Subject: Wide-stroke air gripper for our pick-and-place robots

We build pick-and-place robots for packing and light assembly lines. We need a wide-stroke pneumatic parallel gripper for the wrist, 5,000 a year. Our work varies a lot in width, so the fingers must open by 30 mm in total, moving together about the centre.

It should grip with 45 N at 0.5 MPa, measured 40 mm below the body, and carry 0.46 kg. The fingers move at 100 mm/s, for 60 cycles a minute. The air is filtered and unoiled, 0.1 to 0.6 MPa, and the fingers must start at the lowest pressure. The lines run from -10 to 60 °C, with card dust and the odd collision. Our fitters change seals with hand tools.

Please stay under 650 g, 110 mm long closed, 145 mm open, 65 mm wide and 65 mm high, without fittings.

These interfaces are fixed:
- Robot plate: four M5 screws on 45 x 42 mm, reaching 10 mm in; or two M5 bolts through the gripper, 40 mm apart. A 23 h7 spigot, 1.2 mm high, and two 3 mm dowels 42 mm apart, standing out 3 mm.
- Side bracket: two M5 screws 28 mm apart, 10 mm below the plate.
- Jaws: two M5 screws each, 25 mm apart.
- Hoses: M5 fittings.
- Our D-Y59 position switches slide into dovetail grooves, 5.4 mm at the mouth, 6.4 mm at the floor and 4.8 mm deep. We fit them from either long side.

Leave room for a rating label and our stock number, readable from the hose side.

Works cost should stay below 80 euros. You have milling, turning and grinding in house, and the usual suppliers for castings, sheet metal, sintered parts, mouldings, gears, extrusions, heat treatment and plating, besides stockists for bearings and pneumatics.

# The design

Places along the travel are measured from the middle of the body, heights down from its top face.

**1. What the grip and the cycle ask for**
- The work weighs 0.46 x 9.81 = 4.5 N. At a friction coefficient of 0.2, two jaws hold 2 x 0.2 x 45 = 18 N, four times that.
- Each finger moves 15 mm. At 100 mm/s that takes 0.15 s each way, 0.3 s of a 1 s cycle.
- The grip acts 40 mm below the body, so tilting of the fingers will load the guides more than the weight does.

**2. Two pistons of 16 mm, side by side**
- Each finger gets its own piston on a through rod of 8 mm, so the area is the same both ways: π/4 x (16² - 8²) = 151 mm². That gives 75 N at 0.5 MPa and 90 N at 0.6 MPa.
- A 12 mm bore on the same rod gives 63 mm² x 0.5 = 31 N, less than the grip.
- One 20 mm cylinder for both fingers would give 264 mm² x 0.5 = 132 N and would fit. But half of that, 66 N, would pass through the pinion at every grip, and the second finger would have only its rack to guide it.
- Two cylinders in line need another 30.6 mm of body for the second piston and stroke. The closed length becomes 129 mm, against 110 mm allowed.
- Side by side, the 60 mm body is exactly filled: 15.6 mm of piston, 15 mm of stroke, and 14.7 mm at each end for bumper, cover, plate and ring.

**3. The drive shafts are also the guides**
- A ball rail would guide well, but adds bought carriages to an 80 euro product and needs protection from card dust. Each finger already needs a piston rod and a rack to centre it. Both run in plain bushes, and the pair stops the finger twisting.
- The rods lie 26 mm down and 25 mm apart; the racks 9 mm down and 22.6 mm apart.
- Each shaft runs on through a 10 mm hole in the other finger. If it stopped at that finger's inner face it would be 68 mm long, and at full opening it would end 19 mm from the middle, short of the rack's far bush at 20 mm. At 82 mm it still stands 3 mm out of the body.

**4. What tilting does to bushes and shafts**
- The grip acts 53 mm below the rod. The rod bushes are 40.6 mm apart, so even if they took everything, 45 x 53 / 40.6 = 59 N acts at each end. Friction of 0.1 costs 2 x 59 x 0.1 = 12 N. Of 75 N, 63 N remains before seal friction.
- The hard case is one finger meeting the work alone: the pinion then adds the other piston's force. Taking the highest grip, 45 x 0.6 / 0.5 = 54 N, from each, the moment is 54 x 53 + 54 x 70 = 6.6 N m, or 3.3 N m a shaft if shared evenly.
- A rod bush then sees 3,300 / 40.6 = 81 N on 8 x 6 mm, or 1.7 MPa. Between its bushes the rod is weakest at its 6.4 mm O-ring groove, where 2.3 N m gives 88 MPa. Cold-drawn 303 stainless bar yields near 400 MPa. With 90 N from each piston the groove sees 147 MPa; notch and fatigue there must be worked out before release.

**5. Centring through the mounting recess**
- One pinion, module 1 with 18 teeth, meshes with both racks and turns 15 / 9 rad = 95.5 degrees. Normally it carries only the imbalance between the pistons.
- At worst it passes 90 N, and both racks push its axle the same way with 180 N. A 6 mm axle of hardened stainless 420 takes this: held at its foot alone, it sees 180 x 4.5 / 20.8 = 39 MPa, and yields above 1,000 MPa.
- The rack teeth lie inside the shaft's diameter, so the rack passes its bushes. The outermost gap reaches 19.6 mm from the middle, just short of the bush at 20 mm.
- The pinion goes in through the 23 mm recess that the robot's spigot needs anyway. A cover and an internal ring close it 1.5 mm down.

**6. Air without hoses between the cylinders**
- The pistons move in opposite directions, so each port must feed opposite ends of the two cylinders. An upright drilling feeds the near one; a slanted 2.5 mm crossing through the wall between the cylinders feeds the far one.
- Outside pipes would be exposed to collisions. Straight cross-holes from the side would need plugs, and would join the same ends of the two cylinders. The slanted holes are drilled through the bore mouths, so only the two upright drillings are plugged, each with a pressed ball.
- The bore is undercut to 18 mm at the air holes, so the seal passes their edges free during assembly. In use it stops short of the undercut.
- No spring holds the grip, so without air the 4.5 N of work would drop. A pilot-operated check valve, not in the model yet, must therefore screw into the closing port and trap the air there; pressure from a branch of the opening hose unlocks it. A hand vent on its gripper side lets the trapped air out.

**7. Landing softly, starting at 0.1 MPa**
- Urethane bumpers stop the pistons at both ends. Their narrow crown covers at most 70 of the 151 mm², so a landed piston starts with 80 x 0.1 = 8 N.

**8. Finger joints that must stay shut**
- Each shaft has an M6 stud and a lock nut tightened to 3.5 N m above its running torque: 3.5 / (0.2 x 0.006) = 2.9 kN.
- The shoulder bears on 15.8 mm², about 185 MPa, and bending adds to that. Aluminium 6063-T6 yields near 200 MPa, so a hardened washer spreads the 2.9 kN to 62 MPa.
- The joint opens at about 2,900 x 1.57 mm = 4.6 N m, against 3.3 N m in the hard case, but 5.5 N m at full piston force.

**Making, at 5,000 a year**
- Body and fingers: extruded aluminium 6063-T6, sawn, machined and hard anodised. The profile brings the switch grooves and the finger's step without milling, which serves the cost. A die-cast body risks leaking pores in the bores.
- Rods and racks: stainless 303, turned to the same outline, milled for spanner flats and ground; the racks are toothed before grinding.
- Pinion: steel C45, hobbed and hardened; its hub and collar stay below the tooth roots, so the hob runs out.
- Pistons and magnet holders: turned brass, which is non-magnetic, so the switches see the magnet.
- Rod covers: turned aluminium 6061-T6. Pinion cover: turned free-cutting steel, nickel plated.
- Bumpers moulded, seal plates and shoulder washers blanked, labels die-cut.
- Bought: bushes, seals, magnets, rings, clips, spring washers, nuts and balls; also the M5 check valve with its hand vent, still to be listed, which goes loose in the box.

**Assembly and service**
1. Press balls, axle and rack bushes into the body.
2. Build each rod with O-ring, piston, magnet holder and two wire clips; grease and slide it in.
3. Add the covers with bush, seals and bumper, then plates and rings.
4. Slide in the racks to their closed places. Lower the pinion into mesh; add wave washer, cover and ring.
5. Press in the rack wipers. Fit washers, fingers and nuts, with a fork holding the shafts' flats square.
6. Test leakage, stroke and grip; stick on the labels. Pack the check valve with the gripper.

For new seals, the supply is shut off and the hand vent at the closing port opened first, since trapped air would throw a cover out. Then the fingers come off and the covers follow their rings. There are no cables inside; of the two front ports, the closing one takes the check valve and the opening one a hose fitting.

**Check against the brief**
- Stroke: met, 30 mm in total, 15 mm for each piston between its bumpers, centred by the pinion.
- Grip of 45 N: to be tested with the check valve fitted; 18 N is left for seal friction and for the pressure that this valve takes to open.
- Payload of 0.46 kg: follows from the grip, so tested with it.
- 100 mm/s and 60 cycles a minute: the times fit; to be tested with the customer's valve and the check valve fitted.
- Start at 0.1 MPa: to be tested, greased and with the check valve fitted.
- -10 to 60 °C and dust: NBR seals with dust lips and wipers chosen; to be tested. Collisions: to be tested.
- Mass: met, 585 g of 650 g, without the check valve.
- Size: met, 98 mm closed (limit 110), 128 mm open (145), 55 mm wide (65), 58 mm high (65).
- Plate, bracket, jaws, fittings and switch grooves: met. Plate: M5 on 45 x 42 mm, 11.2 mm deep; 5.5 mm through holes 40 mm apart; recess 23 H9, free for 1.5 mm; dowel holes 3.5 mm deep, 42 mm apart. Bracket: M5, 28 mm apart, 10 mm down. Jaws: M5, 25 mm apart. Ports: M5. Grooves: 5.4, 6.4 and 4.8 mm, on both long sides.
- Labels: met, 16 x 10.5 mm on the port face and 8 x 27 mm on the side of one finger.
- Seal change: to be tested. The covers' rings come out with ring pliers, but the rack wipers are pressed in and must be prised out, and the nuts need a torque wrench.
- Cost: not costed; to be set against the 80 euros before release. Extrusions and plain bushes serve it; the check valve adds to it.

Weak spots, of which I accept all but the first two:
- On loss of air, nothing in the model holds the work. The check valve must be chosen and added; then only the air that it traps at the closing port does. How long the seals then hold 0.46 kg, and whether the fingers still start at 0.1 MPa, must be tested before release.
- The finger joints have the least margin when one finger takes both pistons. At 0.6 MPa and without any friction, 90 x (53 + 70) / 2 = 5.5 N m a shaft would open them. They need a wider shoulder and tighter nuts. Covers and wipers slide on over the shoulder, so the shafts must become thicker, which costs some piston area.
- The walls round the air passages are thin: about 1 mm to the through bolts' holes, and 1.5 mm between undercut and switch groove.
- The slanted drillings need a jig and a long drill.

design.py (build123d, millimetres) builds the pieces and their assembly, and ends with product, the parts list, where each made piece names the folder of its shop programs. Its other words: bodies: what moves as one, the first standing still; joins: how the copies of a body hold; joints: a tree, each at 0 in the pose drawn; flexible: thin and springy; stops: copies that meet at the end of a range; couples: gears, screws, belts and cables; order: each copy with the way it comes from, and how far; show: about six seconds of the product at work; stands: false if it is held, hung or bolted down; mounted: what a wall, door or bench holds; part_of: the larger machine; carries: the load of its use; yearly: how many are made in a year; spec: the ratings, loads, sizes and flows of such a product; drives: what moves each axis; tools: tool points with their payload.

FILE: design.py
"""Wide-stroke parallel air gripper: two 16 mm pistons, 30 mm stroke, fingers kept centred by two racks and a pinion."""

from math import acos, copysign, cos, degrees, pi, radians, sin, sqrt, tan

from build123d import *


# Layout. A "drop" is measured down from the body's top face.
HEIGHT = 58
CLOSED_GAP = 68
TRAVEL = 15  # of each finger
RACK_Y, RACK_DROP = 11.3, 9
ROD_Y, ROD_DROP = 12.5, 26
EDGE = 0.2  # broken edges
LEAD = 0.3  # lead-in chamfers
SEAL_LEAD_ANGLE = 30  # lead-ins that a seal passes
DRILL_POINT = 140
END_PLAY = 0.1  # in each stack that a ring or clip closes, so that it always enters its groove

# Body
BODY_L, BODY_W, BODY_H = 60, 55, 39
BODY_TOP_R, BODY_FOOT_R = 1, 0.5
SWITCH_PITCH, SWITCH_MOUTH, SWITCH_FLOOR, SWITCH_DEPTH, SWITCH_R = 11, 5.4, 6.4, 4.8, 0.4  # dovetails for D-Y59 auto switches
CHANNEL_W, CHANNEL_ANGLE = 28, 30  # along the underside, below the cylinders
CHANNEL_DEPTH = 3

# Mounting faces and ports: ISO metric M5 x 0.8
M5, M5_PITCH, M5_DRILL, M5_SINK = 5, 0.8, 4.2, 5.7
TOP_PITCH_X, TOP_PITCH_Y, TOP_TAP, TOP_DRILL = 45, 42, 11.2, 13.5  # takes 10 mm of screw
SIDE_PITCH, SIDE_DROP, SIDE_TAP, SIDE_DRILL = 28, 10, 8.2, 9.8  # takes 7 mm of screw
PORT_PITCH, PORT_DROP, PORT_TAP, PORT_DRILL = 26, 10, 6, 9
PORT_FACE_D, PORT_FACE_DEPTH = 7.5, 0.2  # seat for the gasket of an M5 fitting
BOLT_PITCH, BOLT_D = 40, 5.5  # ISO 273 clearance for M5
ANODISE_UM = 25  # half of the coat grows outward, so it closes a hole by its own thickness
DOWEL_PITCH, DOWEL_D, DOWEL_DEPTH, DOWEL_SLOT = 42, 3.04, 3.5, 4  # 3 H9 once anodised: a slip fit for 3 mm of an ISO 2338 3 m6 dowel
RECESS_D = 23.05  # 23 H9 once anodised: centres on a 23 h7 spigot

# Air passages
RISER_Y, PLUG_D, PLUG_SEAT_D, PLUG_SEAT_DEPTH, PLUG_DROP = -19.2, 2, 1.95, 1.8, 1.3  # a ball pressed into a reamed seat seals each riser; the air pushes it with under 2 N
RISER_D, RISER_DEPTH = 1.7, 24  # from each port down into the near cylinder
CROSS_D, CROSS_ANGLE, CROSS_RISE, CROSS_REACH = 2.5, 16, 2.2, 12  # each near chamber to the opposite far one
CROSS_PAST = 0.2  # a crossing is two short drillings, one from each cylinder, that run so far past the middle
NICHE_D, NICHE_X, NICHE_SHIFT, NICHE_L = 15, 10.4, 3.55, 13  # tapered niches, on whose flat ends the drillings start; they run out before the cover's O-ring

# Shafts
SHAFT_NOMINAL, SHAFT_D, SHAFT_L, SHAFT_CHAMFER = 8, 7.97, 82, 0.4  # 8 f8; length from the shoulder to the free end
STUD_D, STUD_PITCH, STUD_L, STUD_THREAD, STUD_CHAMFER = 6, 1, 15, 10.5, 1  # ISO metric M6
SHOULDER_D, UNDERCUT_R = 7.7, 0.5  # the undercut rounds the stud's root and lets the washer lie flat
FLATS_AF, FLATS_L = 7, 4  # hold each shaft against its lock nut; their ramps end short of the dust lips
BUSH_D, BUSH_L, BUSH_PRESS = 10, 6, 0.04  # ISO 3547 wrapped bush

# Cylinders
BORE_D = 16
RELIEF_D, RELIEF_ANGLE = 18, 14  # a ramped undercut at each riser: the piston seal, 16.55 as fitted, passes the air holes free
MOUTH_D = 17  # piston seal and cover O-ring pass it and the ring's groove without touching
SEAT_X = 25.2  # foot of the cone that leads both into the bore and stops the rod cover
END_RING_LAND, END_RING_T, END_GROOVE_D, END_GROOVE_W = 1.2, 1, 17.8, 1.1  # DIN 472 groove for a 17 mm bore
END_RING_ID, END_RING_SHIFT, END_RING_GAP, END_RING_EYE = 13.8, 0.4, 26, 1
PLATE_D, PLATE_ID, PLATE_T = 16.8, 10.2, 0.8
COVER_D, COVER_FLANGE_D, COVER_L, COVER_LIP_D = 15.92, 16.8, 9.2, 8.5  # leaves room for the body's anodising
SPIGOT_D, SPIGOT_NECK_D, SPIGOT_L = 12.6, 11.8, 1.3  # the barb that carries the bumper
COVER_ORING_ID, COVER_ORING_CORD, COVER_GROOVE_D, COVER_GROOVE_W, COVER_GROOVE_AT = 13, 1.5, 13.6, 2, 6
BUMPER_D, BUMPER_ID, BUMPER_T, BUMPER_DRAFT = 14.5, 8.8, 2.5, 2
BUMPER_LIP_D, BUMPER_GRIP_D = 11.7, 12.3
BUMPER_LAND_D, BUMPER_RELIEF = 12.4, 0.6  # leaves half of a landed piston open to the air
SEAL_D, ROD_SEAL_W, DUST_LIP_L, LIP_T, LIP_BITE = 12, 3, 1.1, 0.6, 0.15
GLAND_L, BUSH_SUNK = 3.4, 0.3  # the bush ends below the gland's floor, so that air always reaches the seal's cup

# Pistons; places are measured from the middle of the piston seal
PISTON_D, PISTON_SKIRT_D, PISTON_HEAD_L = 15.7, 14, 5
PISTON_GROOVE_D, PISTON_GROOVE_W, PISTON_SEAL_W, PISTON_SEAL_BITE = 12, 2, 1.6, 0.15
MAGNET_D, MAGNET_ID, MAGNET_T, MAGNET_SEAT_D, MAGNET_SEAT_L = 15, 10, 3, 9.8, 3.2
CLIP_WIRE, CLIP_ARC, CLIP_GROOVE_D, CLIP_GROOVE_R = 0.8, 330, 7.2, 0.5  # DIN 7993 A 8
CLIP_CONE = 1  # x 45 degrees: the thrust presses the clip into its groove
ROD_ORING_ID, ROD_ORING_CORD, ROD_GROOVE_D, ROD_GROOVE_W = 6, 1, 6.4, 1.4

# Rack guides in the body
RACK_MOUTH_D = 11  # H8, an open seat: the wiper is pressed in over the rack
RACK_BORE_D, RACK_SEAT_DEPTH = 8.5, 10
WIPER_W, WIPER_PRESS, WIPER_WEB = 2.5, 0.1, 1

# Gearing
MODULE, TEETH, PRESSURE_ANGLE, BACKLASH, ROOT_R = 1, 18, 20, 0.06, 0.3
RACK_GAPS, TOOTHED_L = 8, 29.5
PINION_W, PINION_HUB_D, PINION_HUB_L, PINION_BORE = 6, 11, 0.5, 6
TOOTH_LEAD, GAP_SINK_D = 1, 2.6  # below the working face the tips are chamfered and the gaps countersunk, to find the racks
COLLAR_D, COLLAR_ID, COLLAR_H = 14, 10.4, 1.5  # the pinion is gripped by it, and the wave washer lies in it
AXLE_SEAT_D, AXLE_RUN_D, AXLE_SEAT_L, AXLE_LEAD_L, AXLE_L = 6.04, 5.96, 5, 1.1, 14.5
WAVE_D, WAVE_ID, WAVE_T, WAVES, WAVE_FREE, WAVE_GAP = 9.3, 6.7, 0.15, 3, 0.75, 0.45  # presses with about 17 N, which costs each piston under 1 N
POCKET_D = 21
C_RING_DROP, C_RING_T, C_GROOVE_D, C_GROOVE_W = 1.5, 1.2, 24.1, 1.3  # DIN 472 groove for a 23 mm bore
C_RING_ID, C_RING_SHIFT, C_LUG_AT, C_LUG_ANGLE, C_LUG_D, C_EYE_D = 20.3, 0.6, 9.6, 25, 3.8, 2
LID_D, LID_T, LID_BOSS_D, LID_ROOF = 22.95, 1.3, 9.6, 0.9  # leaves room for nickel and anodising

# Fingers
FINGER_W, FINGER_T, FINGER_DROP, FINGER_R = 43, 13, 0.5, 0.5
TIP_T, TIP_L = 9, 19
JAW_PITCH, JAW_FROM_TIP = 25, 8  # ISO metric M5 for the user's jaws
PASS_D = 10  # clears the free end of the other finger's shaft
NUT_POCKET_D = 15
NUT_POCKET_DEPTH, STUD_HOLE_D = 7.5, 6.2
WASHER_RECESS_D, WASHER_D, WASHER_ID, WASHER_T = 10.5, 10.3, 6.1, 1.4
CONICAL_D, CONICAL_ID, CONICAL_T = 10, 6.4, 1
NUT_AF, NUT_HEX_H, NUT_H = 10, 4.6, 6  # DIN 980 M, size M6
NUT_CROWN_D, NUT_CROWN_ID, NUT_CROWN_R, NUT_SEAM = 9.2, 7.6, 0.7, 0.4

# Labels
LABEL_W, LABEL_H, LABEL_T, LABEL_R, LABEL_DROP = 16, 10.5, 0.1, 0.6, 9
TAG_W, TAG_H, TAG_R, TAG_DROP = 8, 27, 1.5, 23  # on the side of finger B

# Places that follow from the sizes
END_X = BODY_L / 2
FINGER_X = CLOSED_GAP / 2
NUT_SEAT_X = FINGER_X + FINGER_T - NUT_POCKET_DEPTH
END_RING_X = END_X - END_RING_LAND - END_RING_T
PLATE_X = END_RING_X - PLATE_T
COVER_X = PLATE_X - COVER_L
ROD_BUSH_X = PLATE_X - GLAND_L - BUSH_SUNK - BUSH_L
RELIEF_X = PORT_PITCH / 2
RACK_BUSH_X = END_X - RACK_SEAT_DEPTH
RACK_SEAL_X = RACK_BUSH_X + BUSH_L
PISTON_HALF = COVER_X - BUMPER_T - TRAVEL / 2
CLIP_CONE_D = SHAFT_NOMINAL + 2 * CLIP_CONE
CLIP_AT = PISTON_HALF - CLIP_CONE + CLIP_WIRE / sqrt(2) + END_PLAY / 2
SHAFT_MIDDLE = -FINGER_X - TRAVEL / 2  # piston seal and middle rack tooth, from the shaft's shoulder
SEAL_SLOPE = 1 / tan(radians(SEAL_LEAD_ANGLE))
RELIEF_SLOPE = 1 / tan(radians(RELIEF_ANGLE))
COVER_CONE = [(d, SEAT_X + END_PLAY - COVER_X + (d - BORE_D) / 2 * SEAL_SLOPE) for d in (COVER_D, COVER_FLANGE_D)]
PITCH_R = MODULE * TEETH / 2
TOOTH_PITCH = pi * MODULE
DEDENDUM = 1.25 * MODULE
RACK_PITCH_LINE = RACK_Y - PITCH_R  # from the rack's axis
PINION_TOP = PINION_HUB_L + TOOTH_LEAD + PINION_W
POCKET_DEPTH = RACK_DROP - PINION_W / 2 + PINION_TOP
LID_DROP = C_RING_DROP + C_RING_T
RECESS_DEPTH = LID_DROP + LID_T + END_PLAY
WAVE_DROP = RACK_DROP - PINION_W / 2
LID_H = WAVE_DROP - WAVE_GAP - LID_DROP

# Hole patterns, in the coordinates of their piece
TOP_THREADS = [(i * TOP_PITCH_X / 2, j * TOP_PITCH_Y / 2, 0) for i, j in ((-1, -1), (1, -1), (1, 1), (-1, 1))]
BOLT_HOLES = [(i * BOLT_PITCH / 2, 0, 0) for i in (-1, 1)]
RISERS = [(i * PORT_PITCH / 2, RISER_Y, 0) for i in (-1, 1)]
PORTS = [(i * PORT_PITCH / 2, -BODY_W / 2, -PORT_DROP) for i in (-1, 1)]
SIDE_THREADS = [(i * SIDE_PITCH / 2, BODY_W / 2, -SIDE_DROP) for i in (-1, 1)]
DOWEL_HOLE_AT, DOWEL_SLOT_AT = (0, DOWEL_PITCH / 2, 0), (0, -DOWEL_PITCH / 2, 0)
CHAMBERS = [(end, y, copysign(CROSS_RISE, end * y)) for end in (-1, 1) for y in (-ROD_Y, ROD_Y)]  # end of the body, cylinder, height of its crossing
CROSSINGS = [
    Axis((0, 0, rise - ROD_DROP), Vector(end, 0, 0) + Vector(0, y, -rise).normalized() * tan(radians(CROSS_ANGLE))) for end, y, rise in CHAMBERS]
NICHES = {
    side: [Vector(end * NICHE_X, y, -ROD_DROP) + Vector(0, -y, rise).normalized() * NICHE_SHIFT for end, y, rise in CHAMBERS if end == side] for side in (-1, 1)}
STUD_HOLES = [(FINGER_T, -RACK_Y, -RACK_DROP), (FINGER_T, ROD_Y, -ROD_DROP)]
PASS_HOLES = [(FINGER_T, RACK_Y, -RACK_DROP), (FINGER_T, -ROD_Y, -ROD_DROP)]
JAW_THREADS = [(TIP_T, i * JAW_PITCH / 2, JAW_FROM_TIP - HEIGHT) for i in (-1, 1)]


def half_section(steps, axis=Axis.Z):
    """The sketch to revolve about an axis, through corners given as (diameter, place along the axis)."""
    with BuildSketch(Plane.XZ) as section:
        Polygon(*[(d / 2, at) for d, at in steps], align=None)
    return Plane(axis.position, z_dir=axis.direction).location * section.sketch


def point_length(d):
    """The height of a drill's point."""
    return d / 2 / tan(radians(DRILL_POINT / 2))


def mouth(d, edge, at=0):
    """The chamfered mouth of a hole that runs in from the place given."""
    return [(0, at), (d + 2 * edge, at), (d, at + edge)]


def through_hole(d, edge, length):
    return [*mouth(d, edge), (d, length - edge), (d + 2 * edge, length), (0, length)]


def tapped_hole(tap, drill, at=0):
    return [*mouth(M5, (M5_SINK - M5) / 2, at), (M5, tap), (M5_DRILL, tap), (M5_DRILL, drill), (0, drill + point_length(M5_DRILL))]


def both_ends(steps):
    """A bore through the body, from the steps of one end."""
    steps = [*steps, (0, END_X)]
    return [(d, -at) for d, at in reversed(steps)] + steps


def body_section():
    """The body's extruded profile, across and up."""
    with BuildSketch() as section:
        Rectangle(BODY_W, BODY_H, align=(Align.CENTER, Align.MAX))
        for side in (-1, 1):  # the back has the same two grooves as the front
            for level in (-ROD_DROP - SWITCH_PITCH / 2, -ROD_DROP + SWITCH_PITCH / 2):
                face, floor = side * BODY_W / 2, side * (BODY_W / 2 - SWITCH_DEPTH)
                corners = [(face, level - SWITCH_MOUTH / 2), (face, level + SWITCH_MOUTH / 2), (floor, level + SWITCH_FLOOR / 2), (floor, level - SWITCH_FLOOR / 2)]
                Polygon(*corners[::side], align=None, mode=Mode.SUBTRACT)
        with Locations((0, -BODY_H)):
            Trapezoid(CHANNEL_W, CHANNEL_DEPTH, CHANNEL_ANGLE, align=(Align.CENTER, Align.MIN), mode=Mode.SUBTRACT)
        fillet(section.vertices().filter_by_position(Axis.Y, -BODY_H + 1, -1), SWITCH_R)
        fillet(section.vertices().group_by(Axis.Y)[-1], BODY_TOP_R)
        fillet(section.vertices().group_by(Axis.Y)[0], BODY_FOOT_R)
    return section.sketch


def make_body():
    """Origin: the middle of the top face."""
    groove_x, ramp = END_X - END_RING_LAND, (RELIEF_D - BORE_D) / 2 * RELIEF_SLOPE
    cylinder = both_ends([
        (BORE_D, RELIEF_X - ramp), (RELIEF_D, RELIEF_X), (BORE_D, RELIEF_X + ramp),
        (BORE_D, SEAT_X), (MOUTH_D, SEAT_X + (MOUTH_D - BORE_D) / 2 * SEAL_SLOPE),
        (MOUTH_D, groove_x - END_GROOVE_W), (END_GROOVE_D, groove_x - END_GROOVE_W), (END_GROOVE_D, groove_x), (MOUTH_D, groove_x),
        (MOUTH_D, END_X - LEAD), (MOUTH_D + 2 * LEAD, END_X)])
    niche = [(0, 0), (NICHE_D, 0), (NICHE_D - 2 * NICHE_L / RELIEF_SLOPE, NICHE_L), (0, NICHE_L)]
    rack_guide = both_ends([
        (RACK_BORE_D, RACK_BUSH_X), (BUSH_D, RACK_BUSH_X), (BUSH_D, RACK_SEAL_X - LEAD), (BUSH_D + 2 * LEAD, RACK_SEAL_X),
        (RACK_MOUTH_D, RACK_SEAL_X), (RACK_MOUTH_D, END_X - LEAD), (RACK_MOUTH_D + 2 * LEAD, END_X)])
    pinion_pocket = [
        *mouth(RECESS_D, LEAD), (RECESS_D, C_RING_DROP), (C_GROOVE_D, C_RING_DROP), (C_GROOVE_D, C_RING_DROP + C_GROOVE_W),
        (RECESS_D, C_RING_DROP + C_GROOVE_W), (RECESS_D, RECESS_DEPTH), (POCKET_D, RECESS_DEPTH), (POCKET_D, POCKET_DEPTH), (0, POCKET_DEPTH)]
    axle_seat = [*mouth(PINION_BORE, LEAD, POCKET_DEPTH), (PINION_BORE, POCKET_DEPTH + AXLE_SEAT_L), (0, POCKET_DEPTH + AXLE_SEAT_L)]
    riser = [
        *mouth(PLUG_SEAT_D, EDGE), (PLUG_SEAT_D, PLUG_SEAT_DEPTH), (RISER_D, PLUG_SEAT_DEPTH + point_length(PLUG_SEAT_D - RISER_D)),
        (RISER_D, RISER_DEPTH), (0, RISER_DEPTH + point_length(RISER_D))]
    cross_drilling = [(0, CROSS_REACH), (CROSS_D, CROSS_REACH), (CROSS_D, -CROSS_PAST), (0, -CROSS_PAST - point_length(CROSS_D))]
    port_face = [(0, 0), (PORT_FACE_D, 0), (PORT_FACE_D, PORT_FACE_DEPTH), (0, PORT_FACE_DEPTH)]
    along, down, back, front = (1, 0, 0), (0, 0, -1), (0, 1, 0), (0, -1, 0)
    holes = [
        (cylinder, along, [(0, y, -ROD_DROP) for y in (-ROD_Y, ROD_Y)]),
        *[(niche, (side, 0, 0), places) for side, places in NICHES.items()],
        (rack_guide, along, [(0, y, -RACK_DROP) for y in (-RACK_Y, RACK_Y)]),
        (pinion_pocket, down, [(0, 0, 0)]),
        (axle_seat, down, [(0, 0, 0)]),
        (tapped_hole(TOP_TAP, TOP_DRILL), down, TOP_THREADS),
        (through_hole(BOLT_D, LEAD, BODY_H - CHANNEL_DEPTH), down, BOLT_HOLES),
        (riser, down, RISERS),
        (port_face, back, PORTS),
        (tapped_hole(PORT_TAP, PORT_DRILL, PORT_FACE_DEPTH), back, PORTS),
        (tapped_hole(SIDE_TAP, SIDE_DRILL), front, SIDE_THREADS)]
    with BuildPart() as body:
        extrude(Plane.YZ * body_section(), END_X, both=True)
        chamfer(body.faces().filter_by(Axis.X).edges(), EDGE)
        with BuildSketch():
            with Locations(DOWEL_HOLE_AT):
                Circle(DOWEL_D / 2)
            with Locations(DOWEL_SLOT_AT):
                SlotOverall(DOWEL_SLOT, DOWEL_D, rotation=90)
        extrude(amount=-DOWEL_DEPTH, mode=Mode.SUBTRACT)
        chamfer(body.faces().sort_by(Axis.Z)[-1].inner_wires().edges(), EDGE)
        for steps, way, places in holes:
            for place in places:
                axis = Axis(place, way)
                revolve(half_section(steps, axis), axis, mode=Mode.SUBTRACT)
        for crossing in CROSSINGS:
            revolve(half_section(cross_drilling, crossing), crossing, mode=Mode.SUBTRACT)
    return body.part


def finger_section():
    """The finger's extruded profile, outward and up."""
    with BuildSketch() as section:
        Polygon((0, -HEIGHT), (TIP_T, -HEIGHT), (TIP_T, TIP_L - HEIGHT), (FINGER_T, TIP_L - HEIGHT), (FINGER_T, -FINGER_DROP), (0, -FINGER_DROP), align=None)
        fillet(section.vertices(), FINGER_R)
    return section.sketch


def make_finger():
    """Origin: on the inner face, level with the body's top."""
    stud_hole = [
        *mouth(NUT_POCKET_D, EDGE), (NUT_POCKET_D, NUT_POCKET_DEPTH), (STUD_HOLE_D, NUT_POCKET_DEPTH),
        (STUD_HOLE_D, FINGER_T - WASHER_T - LEAD), (STUD_HOLE_D + 2 * LEAD, FINGER_T - WASHER_T), (WASHER_RECESS_D, FINGER_T - WASHER_T),
        (WASHER_RECESS_D, FINGER_T - EDGE), (WASHER_RECESS_D + 2 * EDGE, FINGER_T), (0, FINGER_T)]
    holes = [(stud_hole, STUD_HOLES), (through_hole(PASS_D, EDGE, FINGER_T), PASS_HOLES), (through_hole(M5, (M5_SINK - M5) / 2, TIP_T), JAW_THREADS)]
    with BuildPart() as finger:
        extrude(Plane.XZ * finger_section(), FINGER_W / 2, both=True)
        chamfer(finger.faces().filter_by(Axis.Y).edges(), EDGE)
        for steps, places in holes:
            for place in places:
                axis = Axis(place, (-1, 0, 0))
                revolve(half_section(steps, axis), axis, mode=Mode.SUBTRACT)
    return finger.part


def shaft_blank():
    """What rods and racks share: shoulder at z = 0, stud toward +z, and spanner flats that end in ramps for the seals."""
    flat, outside = FLATS_AF / 2, SHAFT_NOMINAL / 2 + LEAD
    with BuildPart() as shaft:
        revolve(half_section([
            (0, -SHAFT_L), (SHAFT_D - 2 * SHAFT_CHAMFER, -SHAFT_L), (SHAFT_D, SHAFT_CHAMFER * SEAL_SLOPE - SHAFT_L),
            (SHAFT_D, (SHOULDER_D - SHAFT_D) / 2 * SEAL_SLOPE), (SHOULDER_D, 0), (STUD_D, 0),
            (STUD_D, STUD_L - STUD_CHAMFER), (STUD_D - 2 * STUD_CHAMFER, STUD_L), (0, STUD_L)]), Axis.Z)
        with BuildSketch(Plane.XZ):
            with Locations((STUD_D / 2, UNDERCUT_R)):
                Circle(UNDERCUT_R)
        revolve(axis=Axis.Z, mode=Mode.SUBTRACT)
        with BuildSketch(Plane.YZ):
            Polygon((flat, 0), (flat, -FLATS_L), (outside, -FLATS_L - (outside - flat) * SEAL_SLOPE), (outside, 0), align=None)
            mirror(about=Plane.YZ)
        extrude(amount=SHAFT_D, both=True, mode=Mode.SUBTRACT)
    return shaft.part


def make_piston_rod():
    with BuildPart() as rod:
        add(shaft_blank())
        with BuildSketch(Plane.XZ):
            with Locations((ROD_GROOVE_D / 2, SHAFT_MIDDLE)):
                Rectangle(SHAFT_D, ROD_GROOVE_W, align=(Align.MIN, Align.CENTER))
            with Locations([(CLIP_GROOVE_D / 2 + CLIP_GROOVE_R, SHAFT_MIDDLE + at) for at in (-CLIP_AT, CLIP_AT)]):
                Circle(CLIP_GROOVE_R)
        revolve(axis=Axis.Z, mode=Mode.SUBTRACT)
    return rod.part


def make_rack():
    """The teeth point to +y and lie inside the shaft's diameter, so that it passes through its bushes."""
    with BuildPart() as rack:
        add(shaft_blank())
        with Locations((0, RACK_PITCH_LINE + MODULE, SHAFT_MIDDLE)):
            Box(SHAFT_D, SHAFT_D, TOOTHED_L, align=(Align.CENTER, Align.MIN, Align.CENTER), mode=Mode.SUBTRACT)
        flank = DEDENDUM * tan(radians(PRESSURE_ANGLE))
        root, top = TOOTH_PITCH / 4 - flank, TOOTH_PITCH / 4 + flank
        with BuildSketch(Plane.YZ) as gaps:
            with Locations((RACK_PITCH_LINE, SHAFT_MIDDLE)), GridLocations(0, TOOTH_PITCH, 1, RACK_GAPS):
                Polygon((-DEDENDUM, -root), (DEDENDUM, -top), (DEDENDUM, top), (-DEDENDUM, root), align=None)
            fillet(gaps.vertices().group_by(Axis.X)[0], ROOT_R)
        extrude(amount=SHAFT_D, both=True, mode=Mode.SUBTRACT)
    return rack.part


def pinion_outline():
    """Involute teeth, the first on +x."""
    def involute(angle):
        return tan(angle) - angle

    def polar(r, angle):
        return r * cos(angle), r * sin(angle)

    base_r, root_r, tip_r = PITCH_R * cos(radians(PRESSURE_ANGLE)), PITCH_R - DEDENDUM, PITCH_R + MODULE
    half_base = (TOOTH_PITCH / 2 - BACKLASH) / (2 * PITCH_R) + involute(radians(PRESSURE_ANGLE))
    radii = [base_r + (tip_r - base_r) * (k / 5) ** 2 for k in range(6)]
    step = 2 * pi / TEETH
    with BuildSketch() as outline:
        with BuildLine():
            for middle in (k * step for k in range(TEETH)):
                flanks = [[polar(r, middle + side * (half_base - involute(acos(base_r / r)))) for r in radii] for side in (-1, 1)]
                for side, flank in zip((-1, 1), flanks):
                    Line(polar(root_r, middle + side * half_base), flank[0])
                    Spline(*flank)
                ThreePointArc(flanks[0][-1], polar(tip_r, middle), flanks[1][-1])
                ThreePointArc(polar(root_r, middle + half_base), polar(root_r, middle + step / 2), polar(root_r, middle + step - half_base))
        make_face()
        fillet(outline.vertices().sort_by_distance((0, 0, 0))[:2 * TEETH], ROOT_R)
    return outline.sketch


def make_pinion():
    """The hub keeps the teeth off the pocket's floor; their lower ends are pointed."""
    tip_d, length = 2 * (PITCH_R + MODULE), PINION_TOP + COLLAR_H
    tip_chamfer = [(tip_d - 2 * TOOTH_LEAD, PINION_HUB_L), (tip_d + 2 * TOOTH_LEAD, PINION_HUB_L), (tip_d + 2 * TOOTH_LEAD, PINION_HUB_L + 2 * TOOTH_LEAD)]
    collar = [
        (COLLAR_ID, PINION_TOP), (COLLAR_D, PINION_TOP), (COLLAR_D, length - LEAD), (COLLAR_D - 2 * LEAD, length),
        (COLLAR_ID + 2 * LEAD, length), (COLLAR_ID, length - LEAD)]
    with BuildPart() as pinion:
        Cylinder(PINION_HUB_D / 2, PINION_HUB_L, align=(Align.CENTER, Align.CENTER, Align.MIN))
        extrude(Plane.XY.offset(PINION_HUB_L) * pinion_outline(), TOOTH_LEAD + PINION_W)
        revolve(half_section(tip_chamfer), Axis.Z, mode=Mode.SUBTRACT)
        with Locations((0, 0, PINION_HUB_L)), PolarLocations(PITCH_R, TEETH, start_angle=180 / TEETH):
            Cone(GAP_SINK_D / 2, 0, GAP_SINK_D / 2, align=(Align.CENTER, Align.CENTER, Align.MIN), mode=Mode.SUBTRACT)
        revolve(half_section(collar), Axis.Z)
        revolve(half_section(through_hole(PINION_BORE, LEAD, PINION_TOP)), Axis.Z, mode=Mode.SUBTRACT)
    return pinion.part


def make_pinion_axle():
    """The foot is pressed into the body; the pinion runs on the rest."""
    with BuildPart() as axle:
        revolve(half_section([
            (0, 0), (AXLE_SEAT_D - 2 * LEAD, 0), (AXLE_SEAT_D, AXLE_LEAD_L), (AXLE_SEAT_D, AXLE_SEAT_L - LEAD), (AXLE_RUN_D, AXLE_SEAT_L - LEAD),
            (AXLE_RUN_D, AXLE_L - LEAD), (AXLE_RUN_D - 2 * LEAD, AXLE_L), (0, AXLE_L)]), Axis.Z)
    return axle.part


def make_pinion_cover():
    """The face that shows is z = 0; the boss steadies the axle and bears on the wave washer."""
    with BuildPart() as cover:
        revolve(half_section([
            (0, 0), (LID_D - 2 * EDGE, 0), (LID_D, EDGE), (LID_D, LID_T - LEAD), (LID_D - 2 * LEAD, LID_T), (LID_BOSS_D, LID_T), (LID_BOSS_D, LID_H),
            (PINION_BORE + 2 * LEAD, LID_H), (PINION_BORE, LID_H - LEAD), (PINION_BORE, LID_ROOF), (0, LID_ROOF)]), Axis.Z)
    return cover.part


def make_piston():
    """The skirt is relieved, so that the air passages stay open at the end of the stroke."""
    head, groove, end = PISTON_HEAD_L / 2, PISTON_GROOVE_W / 2, -PISTON_HALF
    with BuildPart() as piston:
        revolve(half_section([
            (CLIP_CONE_D, end), (PISTON_SKIRT_D - 2 * EDGE, end), (PISTON_SKIRT_D, end + EDGE), (PISTON_SKIRT_D, -head),
            (PISTON_D - 2 * LEAD, -head), (PISTON_D, LEAD - head), (PISTON_D, -groove), (PISTON_GROOVE_D, -groove), (PISTON_GROOVE_D, groove),
            (PISTON_D, groove), (PISTON_D, head - LEAD), (PISTON_D - 2 * LEAD, head),
            (SHAFT_NOMINAL + 2 * LEAD, head), (SHAFT_NOMINAL, head - LEAD * SEAL_SLOPE), (SHAFT_NOMINAL, end + CLIP_CONE)]), Axis.Z)
    return piston.part


def make_magnet_holder():
    """The spigot carries the magnet and butts against the piston at z = 0."""
    end = PISTON_HALF - PISTON_HEAD_L / 2
    with BuildPart() as holder:
        revolve(half_section([
            (SHAFT_NOMINAL, EDGE), (SHAFT_NOMINAL + 2 * EDGE, 0), (MAGNET_SEAT_D - 2 * EDGE, 0), (MAGNET_SEAT_D, EDGE), (MAGNET_SEAT_D, MAGNET_SEAT_L),
            (PISTON_SKIRT_D, MAGNET_SEAT_L), (PISTON_SKIRT_D, end - EDGE), (PISTON_SKIRT_D - 2 * EDGE, end),
            (CLIP_CONE_D, end), (SHAFT_NOMINAL, end - CLIP_CONE)]), Axis.Z)
    return holder.part


def make_rod_cover():
    """The bumper lies on z = 0 and the flange's cone seats in the body; bush and rod seal go in from the flange's end."""
    seal_floor, bush_floor = COVER_L - GLAND_L, ROD_BUSH_X - COVER_X
    groove_from, groove_to = COVER_GROOVE_AT - COVER_GROOVE_W / 2, COVER_GROOVE_AT + COVER_GROOVE_W / 2
    with BuildPart() as cover:
        revolve(half_section([
            (COVER_LIP_D, -SPIGOT_L), (SPIGOT_D - 2 * LEAD, -SPIGOT_L), (SPIGOT_D, LEAD - SPIGOT_L), (SPIGOT_NECK_D, 0),
            (COVER_D - 2 * LEAD, 0), (COVER_D, LEAD * SEAL_SLOPE),
            (COVER_D, groove_from), (COVER_GROOVE_D, groove_from), (COVER_GROOVE_D, groove_to), (COVER_D, groove_to),
            *COVER_CONE, (COVER_FLANGE_D, COVER_L - EDGE), (COVER_FLANGE_D - 2 * EDGE, COVER_L),
            (SEAL_D + 2 * LEAD, COVER_L), (SEAL_D, COVER_L - LEAD * SEAL_SLOPE), (SEAL_D, seal_floor),
            (BUSH_D + 2 * LEAD, seal_floor), (BUSH_D, seal_floor - LEAD), (BUSH_D, bush_floor), (COVER_LIP_D, bush_floor)]), Axis.Z)
    return cover.part


def make_bumper():
    """A cap that snaps over the rod cover's barb; its rim is z = 0, and the piston lands on its crown."""
    taper, wall_h = 2 * tan(radians(BUMPER_DRAFT)), BUMPER_T - BUMPER_RELIEF
    with BuildPart() as bumper:
        revolve(half_section([
            (BUMPER_LIP_D + 2 * LEAD, 0), (BUMPER_D, 0), (BUMPER_D - taper * wall_h, wall_h), (BUMPER_LAND_D, BUMPER_T),
            (BUMPER_ID, BUMPER_T), (BUMPER_ID + taper * (BUMPER_T - SPIGOT_L), SPIGOT_L), (BUMPER_GRIP_D, SPIGOT_L),
            (BUMPER_GRIP_D, SPIGOT_L - LEAD), (BUMPER_LIP_D, LEAD)]), Axis.Z)
    return bumper.part


def plain_ring(outside, inside, thickness):
    with BuildPart() as ring:
        with BuildSketch():
            Circle(outside / 2)
            Circle(inside / 2, mode=Mode.SUBTRACT)
        extrude(amount=thickness)
    return ring.part


def make_seal_plate():
    return plain_ring(PLATE_D, PLATE_ID, PLATE_T)


def make_shoulder_washer():
    return plain_ring(WASHER_D, WASHER_ID, WASHER_T)


def film(width, height, corner):
    with BuildPart() as label:
        with BuildSketch():
            RectangleRounded(width, height, corner)
        extrude(amount=LABEL_T)
    return label.part


def make_label():
    return film(LABEL_W, LABEL_H, LABEL_R)


def make_finger_label():
    return film(TAG_W, TAG_H, TAG_R)


# Bought parts


def make_conical_washer():
    return plain_ring(CONICAL_D, CONICAL_ID, CONICAL_T)


def make_wave_washer():
    """As it sits, pressed down from its free height between pinion and cover."""
    turns = [2 * pi * k / (8 * WAVES) for k in range(8 * WAVES)]
    rims = [Spline([(d / 2 * cos(a), d / 2 * sin(a), (WAVE_GAP - WAVE_T) * sin(WAVES * a / 2) ** 2) for a in turns], periodic=True).edge() for d in (WAVE_ID, WAVE_D)]
    with BuildPart() as washer:
        add(Solid.extrude(Face.make_surface_from_curves(*rims), (0, 0, WAVE_T)))
    return washer.part


def make_magnet():
    return plain_ring(MAGNET_D, MAGNET_ID, MAGNET_T)


def make_bush():
    with BuildPart() as bush:
        Cylinder((BUSH_D + BUSH_PRESS) / 2, BUSH_L, align=(Align.CENTER, Align.CENTER, Align.MIN))
        chamfer(bush.edges().filter_by(GeomType.CIRCLE), LEAD)
        Hole(SHAFT_NOMINAL / 2)
    return bush.part


def make_lock_nut():
    """An all-metal nut whose crown is rolled over a friction ring."""
    with BuildPart() as nut:
        with BuildSketch():
            RegularPolygon(NUT_AF / 2, 6, major_radius=False)
        extrude(amount=NUT_HEX_H)
        corners = [(0, 0), (NUT_CROWN_D, 0), (NUT_CROWN_D + NUT_HEX_H * SEAL_SLOPE, NUT_HEX_H / 2), (NUT_CROWN_D, NUT_HEX_H), (0, NUT_HEX_H)]
        revolve(half_section(corners), Axis.Z, mode=Mode.INTERSECT)
        Cylinder(NUT_CROWN_D / 2, NUT_H, align=(Align.CENTER, Align.CENTER, Align.MIN))
        fillet(nut.edges().sort_by(Axis.Z)[-1], NUT_CROWN_R)
        with BuildSketch(Plane.XY.offset(NUT_H)):
            Circle(NUT_CROWN_ID / 2)
            Circle(NUT_CROWN_ID / 2 - NUT_SEAM, mode=Mode.SUBTRACT)
        extrude(amount=-NUT_SEAM, mode=Mode.SUBTRACT)
        Hole(STUD_D / 2)
    return nut.part


def make_c_ring():
    """As it sits in its groove, open toward +x."""
    with BuildPart() as ring:
        with BuildSketch():
            Circle(C_GROOVE_D / 2)
            with Locations((C_RING_SHIFT, 0)):
                Circle(C_RING_ID / 2, mode=Mode.SUBTRACT)
            spread = C_GROOVE_D * tan(radians(C_LUG_ANGLE))
            Polygon((0, 0), (C_GROOVE_D, -spread), (C_GROOVE_D, spread), align=None, mode=Mode.SUBTRACT)
            with PolarLocations(C_LUG_AT + C_LUG_D / 2, 2, -C_LUG_ANGLE, 2 * C_LUG_ANGLE, endpoint=True):
                SlotCenterToCenter(C_LUG_D, C_LUG_D)
            with PolarLocations(C_LUG_AT, 2, -C_LUG_ANGLE, 2 * C_LUG_ANGLE, endpoint=True):
                Circle(C_EYE_D / 2, mode=Mode.SUBTRACT)
            Circle(C_GROOVE_D / 2, mode=Mode.INTERSECT)
        extrude(amount=C_RING_T)
    return ring.part


def make_inverted_ring():
    """Its back and its two lugs bear in the groove, and leave a round opening."""
    band = (END_GROOVE_D - END_RING_ID) / 2
    with BuildPart() as ring:
        with BuildSketch():
            with Locations((-END_RING_SHIFT, 0)):
                Circle(END_GROOVE_D / 2 - END_RING_SHIFT / 2)
            spread = END_GROOVE_D * tan(radians(END_RING_GAP))
            Polygon((0, 0), (END_GROOVE_D, -spread), (END_GROOVE_D, spread), align=None, mode=Mode.SUBTRACT)
            with PolarLocations((END_RING_ID + band) / 2, 2, -END_RING_GAP, 2 * END_RING_GAP, endpoint=True):
                Rectangle(2 * band, band + END_RING_EYE)
                Circle(END_RING_EYE / 2, mode=Mode.SUBTRACT)
            Circle(END_GROOVE_D / 2, mode=Mode.INTERSECT)
            Circle(END_RING_ID / 2, mode=Mode.SUBTRACT)
        extrude(amount=END_RING_T)
    return ring.part


def make_piston_clip():
    with BuildPart() as clip:
        with BuildSketch(Plane.XZ):
            with Locations(((CLIP_GROOVE_D + CLIP_WIRE) / 2, 0)):
                Circle(CLIP_WIRE / 2)
        revolve(axis=Axis.Z, revolution_arc=CLIP_ARC)
    return clip.part


def o_ring(inside, cord):
    with BuildPart() as ring:
        Torus((inside + cord) / 2, cord / 2)
    return ring.part


def make_cover_o_ring():
    return o_ring(COVER_ORING_ID, COVER_ORING_CORD)


def make_piston_o_ring():
    return o_ring(ROD_ORING_ID, ROD_ORING_CORD)


def make_piston_seal():
    """A double-acting seal with a round bead inside and outside, at its free size."""
    with BuildPart() as seal:
        with BuildSketch(Plane.XZ):
            with Locations(((BORE_D + PISTON_GROOVE_D) / 4, 0)):
                SlotOverall((BORE_D - PISTON_GROOVE_D) / 2 + 2 * PISTON_SEAL_BITE, PISTON_SEAL_W)
        revolve(axis=Axis.Z)
    return seal.part


def make_rod_seal():
    """A U-cup, open toward -z, with a dust lip toward +z; the lips are at their free size."""
    width, inner, outer, heel = ROD_SEAL_W, SHAFT_NOMINAL - 2 * LIP_BITE, SEAL_D + 2 * LIP_BITE, SHAFT_NOMINAL + 2 * LIP_BITE
    with BuildPart() as seal:
        revolve(half_section([
            (inner, LIP_T / 2), (heel, 0), (inner + 2 * LIP_T, 0), ((inner + outer) / 2, width / 2), (outer - 2 * LIP_T, 0), (SEAL_D, 0), (outer, LIP_T / 2),
            (SEAL_D, width - LIP_T), (SEAL_D, width), (heel + 2 * LIP_T, width), (inner + LIP_T, width + DUST_LIP_L), (inner, width + DUST_LIP_L),
            (heel, width), (heel, width - LIP_T)]), Axis.Z)
    return seal.part


def make_rack_seal():
    """A wiper on a steel case. Its lip, at its free size, points to +z and trails as the wiper goes on."""
    inner, outer, heel = SHAFT_NOMINAL - 2 * LIP_BITE, RACK_MOUTH_D + WIPER_PRESS, SHAFT_NOMINAL + 2 * LIP_BITE
    with BuildPart() as wiper:
        revolve(half_section([
            (heel + 2 * EDGE, 0), (outer - 2 * EDGE, 0), (outer, EDGE * SEAL_SLOPE), (outer, WIPER_W), (outer - 2 * LIP_T, WIPER_W),
            (outer - 2 * LIP_T, WIPER_WEB), (heel + 2 * LIP_T, WIPER_WEB), (inner + LIP_T, WIPER_W), (inner, WIPER_W),
            (heel, WIPER_WEB), (heel, EDGE)]), Axis.Z)
    return wiper.part


def make_plug_ball():
    with BuildPart() as ball:
        Sphere(PLUG_D / 2)
    return ball.part


# Places. Finger B's side is finger A's, turned half a turn about the pinion.
TOP = Pos(0, 0, HEIGHT)
SIDES = [TOP, TOP * Rot(0, 0, 180)]
OUTWARD = Rot(0, 90, 0)
FLIP = Rot(180, 0, 0)


def on_rods(*xs):
    """Along finger A's rod, then along finger B's."""
    return [side * Pos(x, ROD_Y, -ROD_DROP) * OUTWARD for side in SIDES for x in xs]


def on_racks(x):
    return [side * Pos(x, -RACK_Y, -RACK_DROP) * OUTWARD for side in SIDES]


def on_studs(x):
    """Finger A's rack and rod, then finger B's."""
    return [side * Pos(x, y, z) * OUTWARD for side in SIDES for _, y, z in STUD_HOLES]


def in_cylinder_ends(x):
    """At each end of the body: on that finger's rod, then on the other's."""
    return [side * Pos(x, y, -ROD_DROP) * OUTWARD for side in SIDES for y in (ROD_Y, -ROD_Y)]


def in_rack_guides(x):
    return [side * Pos(x, y, -RACK_DROP) * OUTWARD for side in SIDES for y in (-RACK_Y, RACK_Y)]

if __name__ == "__main__":
    finger, rod, rack = make_finger(), make_piston_rod(), make_rack()
    piston, holder, magnet, clip = make_piston(), make_magnet_holder(), make_magnet(), make_piston_clip()
    piston_seal, piston_o_ring, cover_o_ring = make_piston_seal(), make_piston_o_ring(), make_cover_o_ring()
    cover, bumper, plate, end_ring = make_rod_cover(), make_bumper(), make_seal_plate(), make_inverted_ring()
    bush, rod_seal, rack_seal, ball = make_bush(), make_rod_seal(), make_rack_seal(), make_plug_ball()
    washer, conical, nut = make_shoulder_washer(), make_conical_washer(), make_lock_nut()
    closed = -TRAVEL / 2  # pistons and rack teeth, from the middle of their stroke
    assembly = Compound(children=[
        TOP * make_body(),  # Body-1
        *[TOP * Pos(x, y, -PLUG_DROP) * ball for x, y, _ in RISERS],  # Plug ball
        TOP * Pos(0, -BODY_W / 2, -LABEL_DROP) * Rot(90, 0, 0) * make_label(),  # Label-1
        *[place * bush for place in in_rack_guides(RACK_BUSH_X)],  # Rack bush
        *[place * rack_seal for place in in_rack_guides(RACK_SEAL_X)],  # Rack seal
        *[place * cover for place in in_cylinder_ends(COVER_X)],  # Rod cover
        *[place * bush for place in in_cylinder_ends(ROD_BUSH_X)],  # Rod bush
        *[place * rod_seal for place in in_cylinder_ends(PLATE_X - ROD_SEAL_W)],  # Rod seal
        *[place * cover_o_ring for place in in_cylinder_ends(COVER_X + COVER_GROOVE_AT)],  # Cover O-ring
        *[place * FLIP * bumper for place in in_cylinder_ends(COVER_X)],  # Bumper
        *[place * plate for place in in_cylinder_ends(PLATE_X)],  # Seal plate
        *[place * end_ring for place in in_cylinder_ends(END_RING_X)],  # Inverted ring
        TOP * Pos(0, 0, -POCKET_DEPTH - AXLE_SEAT_L) * make_pinion_axle(),  # Pinion axle-1
        TOP * Pos(0, 0, -POCKET_DEPTH) * Rot(0, 0, degrees(closed / PITCH_R)) * make_pinion(),  # Pinion-1
        TOP * Pos(0, 0, -WAVE_DROP) * make_wave_washer(),  # Wave washer-1
        TOP * Pos(0, 0, -LID_DROP) * FLIP * make_pinion_cover(),  # Pinion cover-1
        TOP * Pos(0, 0, -LID_DROP) * make_c_ring(),  # C-ring-1
        *[place * rod for place in on_rods(FINGER_X)],  # Piston rod
        *[place * piston for place in on_rods(closed)],  # Piston
        *[place * piston_seal for place in on_rods(closed)],  # Piston seal
        *[place * piston_o_ring for place in on_rods(closed)],  # Piston O-ring
        *[place * holder for place in on_rods(closed + PISTON_HEAD_L / 2)],  # Magnet holder
        *[place * magnet for place in on_rods(closed + PISTON_HEAD_L / 2)],  # Magnet
        *[place * clip for place in on_rods(closed - CLIP_AT, closed + CLIP_AT)],  # Piston clip
        *[place * rack for place in on_racks(FINGER_X)],  # Rack
        *[side * Pos(FINGER_X, 0, 0) * finger for side in SIDES],  # Finger
        TOP * Pos(-FINGER_X - FINGER_T / 2, -FINGER_W / 2, -TAG_DROP) * Rot(90, 0, 0) * make_finger_label(),  # Finger label-1
        *[place * washer for place in on_studs(FINGER_X)],  # Shoulder washer
        *[place * conical for place in on_studs(NUT_SEAT_X)],  # Conical washer
        *[place * nut for place in on_studs(NUT_SEAT_X + CONICAL_T)],  # Lock nut
    ])


# Ratings
RATED_MPA, HIGHEST_MPA, GRIP_N, PAYLOAD_KG, FINGER_SPEED = 0.5, 0.6, 45, 0.46, 100
PISTON_AREA = pi / 4 * (BORE_D ** 2 - SHAFT_NOMINAL ** 2)
GRIP_DISTANCE = 40  # below the body, on the user's jaws, where the grip is rated
GRIP_Z = HEIGHT - BODY_H - GRIP_DISTANCE
HIGHEST_GRIP_N = GRIP_N * HIGHEST_MPA / RATED_MPA
MM_A_DEGREE = radians(PITCH_R)
UP = [0, 0, 1]
ENDS = [(1, (1, 2), [1, 0, 0]), (2, (3, 4), [-1, 0, 0])]  # a finger's number, the fourfold copies at its end, the way out


def copies(piece, numbers=(1, 2, 3, 4)):
    return [f"{piece}-{n}" for n in numbers]


def moving_link(n, pair):
    single = ["Finger", "Piston rod", "Rack", "Piston", "Piston seal", "Piston O-ring", "Magnet holder", "Magnet"]
    double = ["Piston clip", "Shoulder washer", "Conical washer", "Lock nut"]
    return [f"{piece}-{n}" for piece in single] + [copy for piece in double for copy in copies(piece, pair)]


def put(names, way, travel):
    return {"put": names, "from": way, "travel": travel}


# Grease: lithium soap in mineral oil, NLGI 2, fit for NBR and acetal from -10 to 60 C. It is put on before each piece goes in, and the air needs no oil.
#   0.3 g in each cylinder: a film on the bore, the piston seal and every O-ring
#   0.05 g at each of the eight shaft exits: on the shaft and the bush, in the rod seal's cup and behind the rack wiper's lip
#   0.8 g in the pinion pocket: on the teeth of pinion and racks, the axle, the hub's thrust face and the wave washer
def assembly_order():
    steps = [{"put": ["Body-1"]}, put(copies("Plug ball", (1, 2)), UP, 10), put(["Pinion axle-1"], UP, 25)]
    for n, pair, out in ENDS:
        back = [-v for v in out]
        steps += [
            put(copies("Rack bush", pair), out, 15),
            {"group": f"piston {n}", "steps": [{"put": [f"Piston-{n}"]}, put([f"Piston seal-{n}"], out, 10)]},
            {"group": f"holder {n}", "steps": [{"put": [f"Magnet holder-{n}"]}, put([f"Magnet-{n}"], back, 10)]},
            {"group": f"rod {n}", "steps": [
                {"put": [f"Piston rod-{n}"]}, put([f"Piston O-ring-{n}"], back, 50), put([f"Piston clip-{pair[1]}"], out, 55),
                put([f"@holder {n}"], back, 60), put([f"@piston {n}"], back, 50), put([f"Piston clip-{pair[0]}"], back, 40)]},
            put([f"@rod {n}"], out, 85)]
    for _, pair, out in ENDS:
        back = [-v for v in out]
        for k in pair:
            steps += [
                {"group": f"cover {k}", "steps": [
                    {"put": [f"Rod cover-{k}"]}, put([f"Rod bush-{k}"], out, 15), put([f"Rod seal-{k}"], out, 10),
                    put([f"Cover O-ring-{k}"], back, 10), put([f"Bumper-{k}"], back, 10)]},
                put([f"@cover {k}"], out, 40)]
        steps += [put(copies("Seal plate", pair), out, 30), put(copies("Inverted ring", pair), out, 30)]
    # Each rack goes in by its flats, which lie parallel to its teeth, to where it stands with the fingers shut.
    # The pinion follows while the racks are still free to slide and roll into mesh; the wipers pass only plain ends.
    steps += [put([f"Rack-{n}"], out, 85) for n, _, out in ENDS]
    steps += [put([copy], UP, 20) for copy in ("Pinion-1", "Wave washer-1", "Pinion cover-1", "C-ring-1")]
    # With the fingers shut, a fork holds each shaft's flats square to the top face while its nut takes 3.5 N m above the running torque, and no more.
    # That clamps with 2.9 kN: 185 MPa on the shoulder, whose bar yields at 400, and 63 MPa on the finger.
    for n, pair, out in ENDS:
        steps += [
            put(copies("Rack seal", pair), out, 30), put(copies("Shoulder washer", pair), out, 20), put([f"Finger-{n}"], out, 20),
            put(copies("Conical washer", pair), out, 15), put(copies("Lock nut", pair), out, 15)]
    return steps + [put(["Label-1", "Finger label-1"], [0, -1, 0], 10)]


product = {
    "name": "Wide-stroke pneumatic parallel gripper, 16 mm bore, 30 mm stroke",
    "yearly": 5000,
    "pieces": {
        "Body": {"folder": "body", "material": "aluminium 6063-T6", "finish": "anodised aluminium"},
        "Finger": {"folder": "finger", "material": "aluminium 6063-T6", "finish": "anodised aluminium"},
        "Piston rod": {"folder": "piston_rod", "material": "stainless steel 303", "finish": "stainless steel"},
        "Rack": {"folder": "rack", "material": "stainless steel 303", "finish": "stainless steel"},
        "Pinion": {"folder": "pinion", "material": "steel C45", "finish": "blackened steel"},
        "Pinion axle": {"folder": "pinion_axle", "material": "stainless steel 420", "finish": "stainless steel"},
        "Shoulder washer": {"folder": "shoulder_washer", "material": "stainless steel 420", "finish": "stainless steel"},
        "Pinion cover": {"folder": "pinion_cover", "material": "free-cutting steel 11SMnPb30", "finish": "nickel"},
        "Piston": {"folder": "piston", "material": "brass C360", "finish": "brass"},
        "Magnet holder": {"folder": "magnet_holder", "material": "brass C360", "finish": "brass"},
        "Rod cover": {"folder": "rod_cover", "material": "aluminium 6061-T6", "finish": "aluminium"},
        "Bumper": {"folder": "bumper", "material": "TPU", "finish": "#d9b25f plastic"},
        "Seal plate": {"folder": "seal_plate", "material": "steel DC01", "finish": "nickel"},
        "Label": {"folder": "label", "material": "PET", "finish": "#dcdcdc plastic"},
        "Finger label": {"folder": "finger_label", "material": "PET", "finish": "#c8c8c8 plastic"},
        "Rack bush": {"bought": "wrapped plain bush 8 x 10 x 6, steel-backed acetal", "material": "acetal (POM)", "finish": "zinc steel", "grams": 1},
        "Rod bush": {"bought": "wrapped plain bush 8 x 10 x 6, steel-backed acetal", "material": "acetal (POM)", "finish": "zinc steel", "grams": 1},
        "Rack seal": {"bought": "press-in wiper lip seal 8 x 11 x 2.5, NBR on a steel case", "material": "rubber NBR", "finish": "black rubber"},
        "Rod seal": {"bought": "pneumatic rod lip seal with wiper 8 x 12 x 3, NBR", "material": "rubber NBR", "finish": "black rubber"},
        "Piston seal": {"bought": "pneumatic piston seal 16 x 12 x 1.6, NBR", "material": "rubber NBR", "finish": "black rubber"},
        "Cover O-ring": {"bought": f"ORING {COVER_ORING_ID}x{COVER_ORING_CORD}", "material": "rubber NBR"},
        "Piston O-ring": {"bought": "ORING 6x1", "material": "rubber NBR"},
        "Magnet": {"bought": "ring magnet 15 x 10 x 3, magnetised axially", "material": "ferrite", "finish": "dark grey plastic", "grams": 1.1},  # ferrite bonded in rubber
        "Piston clip": {"bought": "round wire circlip DIN 7993 A 8, stainless", "material": "stainless spring steel 301", "finish": "stainless steel", "flexible": True},
        "Inverted ring": {"bought": "inverted internal circlip JV 17 x 1, phosphated", "material": "spring steel", "finish": "blackened steel", "flexible": True},
        "C-ring": {"bought": "internal circlip DIN 472 23 x 1.2", "material": "spring steel", "finish": "nickel", "flexible": True},
        "Wave washer": {"bought": f"preload wave washer {WAVE_ID} x {WAVE_D} x {WAVE_T}, free height {WAVE_FREE}", "material": "spring steel", "finish": "blackened steel", "flexible": True},
        "Conical washer": {"bought": "conical spring washer JIS B 1251 M6, 6.4 x 10 x 1", "material": "spring steel", "finish": "nickel"},
        "Lock nut": {"bought": "all-metal self-locking nut M6, DIN 980 M", "material": "steel", "finish": "zinc steel",
                     "threads": [{"male": False, "d": STUD_D, "pitch": STUD_PITCH, "from": [0, 0, 0], "to": [0, 0, NUT_H]}]},
        "Plug ball": {"bought": "BALL 2"},
    },
    "bodies": {"body": ["Body-1"], "finger A": moving_link(1, (1, 2)), "finger B": moving_link(2, (3, 4)) + ["Finger label-1"], "pinion": ["Pinion-1"]},
    "joins": [
        ["Pinion axle-1", "Body-1", "press"],
        ["Label-1", "Body-1", "glue"],  # self-adhesive
        ["Finger label-1", "Finger-2", "glue"],  # self-adhesive
        *[[copy, "Body-1", "press"] for copy in copies("Plug ball", (1, 2)) + copies("Rack bush") + copies("Rack seal")],
        *[[copy, seat, how] for piece, how in (("Rod bush", "press"), ("Bumper", "snap")) for copy, seat in zip(copies(piece), copies("Rod cover"))],
    ],
    "joints": [
        {"name": "finger A", "type": "slide", "on": "body", "moves": "finger A", "at": [0, ROD_Y, HEIGHT - ROD_DROP], "axis": [1, 0, 0], "range": [0, TRAVEL]},
        # The pinion has no stop of its own: the racks' stroke turns it through 95.5 degrees.
        {"name": "pinion", "type": "hinge", "on": "body", "moves": "pinion", "at": [0, 0, HEIGHT - RACK_DROP], "axis": UP},
        {"name": "finger B", "type": "slide", "on": "body", "moves": "finger B", "at": [0, -ROD_Y, HEIGHT - ROD_DROP], "axis": [-1, 0, 0], "range": [0, TRAVEL]},
    ],
    "couples": [
        {"follows": "pinion", "drive": "finger A", "ratio": 1 / MM_A_DEGREE, "between": ["Pinion-1", "Rack-1"]},
        {"follows": "finger B", "drive": "pinion", "ratio": MM_A_DEGREE, "between": ["Rack-2", "Pinion-1"]},
    ],
    "stops": [
        {"joint": "finger A", "at": 0, "between": ["Piston-1", "Bumper-4"]},
        {"joint": "finger A", "at": TRAVEL, "between": ["Magnet holder-1", "Bumper-1"]},
        {"joint": "finger B", "at": 0, "between": ["Piston-2", "Bumper-2"]},
        {"joint": "finger B", "at": TRAVEL, "between": ["Magnet holder-2", "Bumper-3"]},
    ],
    # Supply: filtered, unoiled air at 0.1 to 0.6 MPa from the machine's 5/2 valve. The port at -x shuts the fingers, the port at +x opens them.
    # There is no supply rail, board or cable: the magnets work optional switches in the body's grooves.
    # Each finger has its own piston, but both share the two ports and the pinion: the two drives are one controlled axis
    "drives": [
        {"joint": joint, "by": ["Body-1", copy], "rated": round(PISTON_AREA * RATED_MPA), "peak": round(PISTON_AREA * HIGHEST_MPA), "speed": FINGER_SPEED}
        for joint, copy in (("finger A", "Piston-1"), ("finger B", "Piston-2"))
    ],
    "tools": [{"on": "Finger-1", "at": [0, 0, GRIP_Z], "payload_kg": PAYLOAD_KG}],
    "carries": [{"on": ["Finger-1", "Finger-2"], "newtons": round(PAYLOAD_KG * 9.81, 1)}],
    "order": assembly_order(),
    "show": [
        {"move": {"finger A": TRAVEL}, "seconds": 1.2},
        {"move": {"finger A": TRAVEL / 3}, "seconds": 1},
        {"move": {"finger A": TRAVEL / 3}, "seconds": 1},
        {"move": {"finger A": TRAVEL}, "seconds": 1.2},
        {"move": {"finger A": 0}, "seconds": 1.4},
    ],
    "stands": False,
    "mounted": ["Body-1"],
    "part_of": "pick-and-place robot",
    "spec": {
        "size": [CLOSED_GAP + 2 * STUD_L, BODY_W, HEIGHT],
        "grams": 585,
        "mates": [["Body-1", "M5"], ["Finger-1", "M5"], ["Finger-2", "M5"]],
        # Finger B grips by its own piston, and the pinion passes this force only when one finger meets the work first
        "work": [{"drive": "finger A", "by": "fluid", "out": "finger B", "travel": TRAVEL, "newtons": GRIP_N, "rated": round(PISTON_AREA * RATED_MPA)}],
        "loads": [
            {"on": "Finger-1", "newtons": HIGHEST_GRIP_N, "way": [1, 0, 0], "at": [FINGER_X, 0, GRIP_Z]},
            {"on": "Finger-2", "newtons": HIGHEST_GRIP_N, "way": [-1, 0, 0], "at": [-FINGER_X, 0, GRIP_Z]},
            {"in": "Body-1", "bar": 10 * HIGHEST_MPA},
        ],
        # Each port, through the near cylinder, to the opposite end of the far one. Both are always open; "open" names the stroke that each drives to
        "flows": [
            {"of": "air", "bar": 10 * HIGHEST_MPA, "in": [x, y + 1, HEIGHT + z], "out": [-x, ROD_Y + (BORE_D + SHAFT_NOMINAL) / 4, HEIGHT - ROD_DROP],
             "open": {"finger A": stroke}, "bore": 1.5}
            for (x, y, z), stroke in zip(PORTS, (0, TRAVEL))
        ],
    },
}
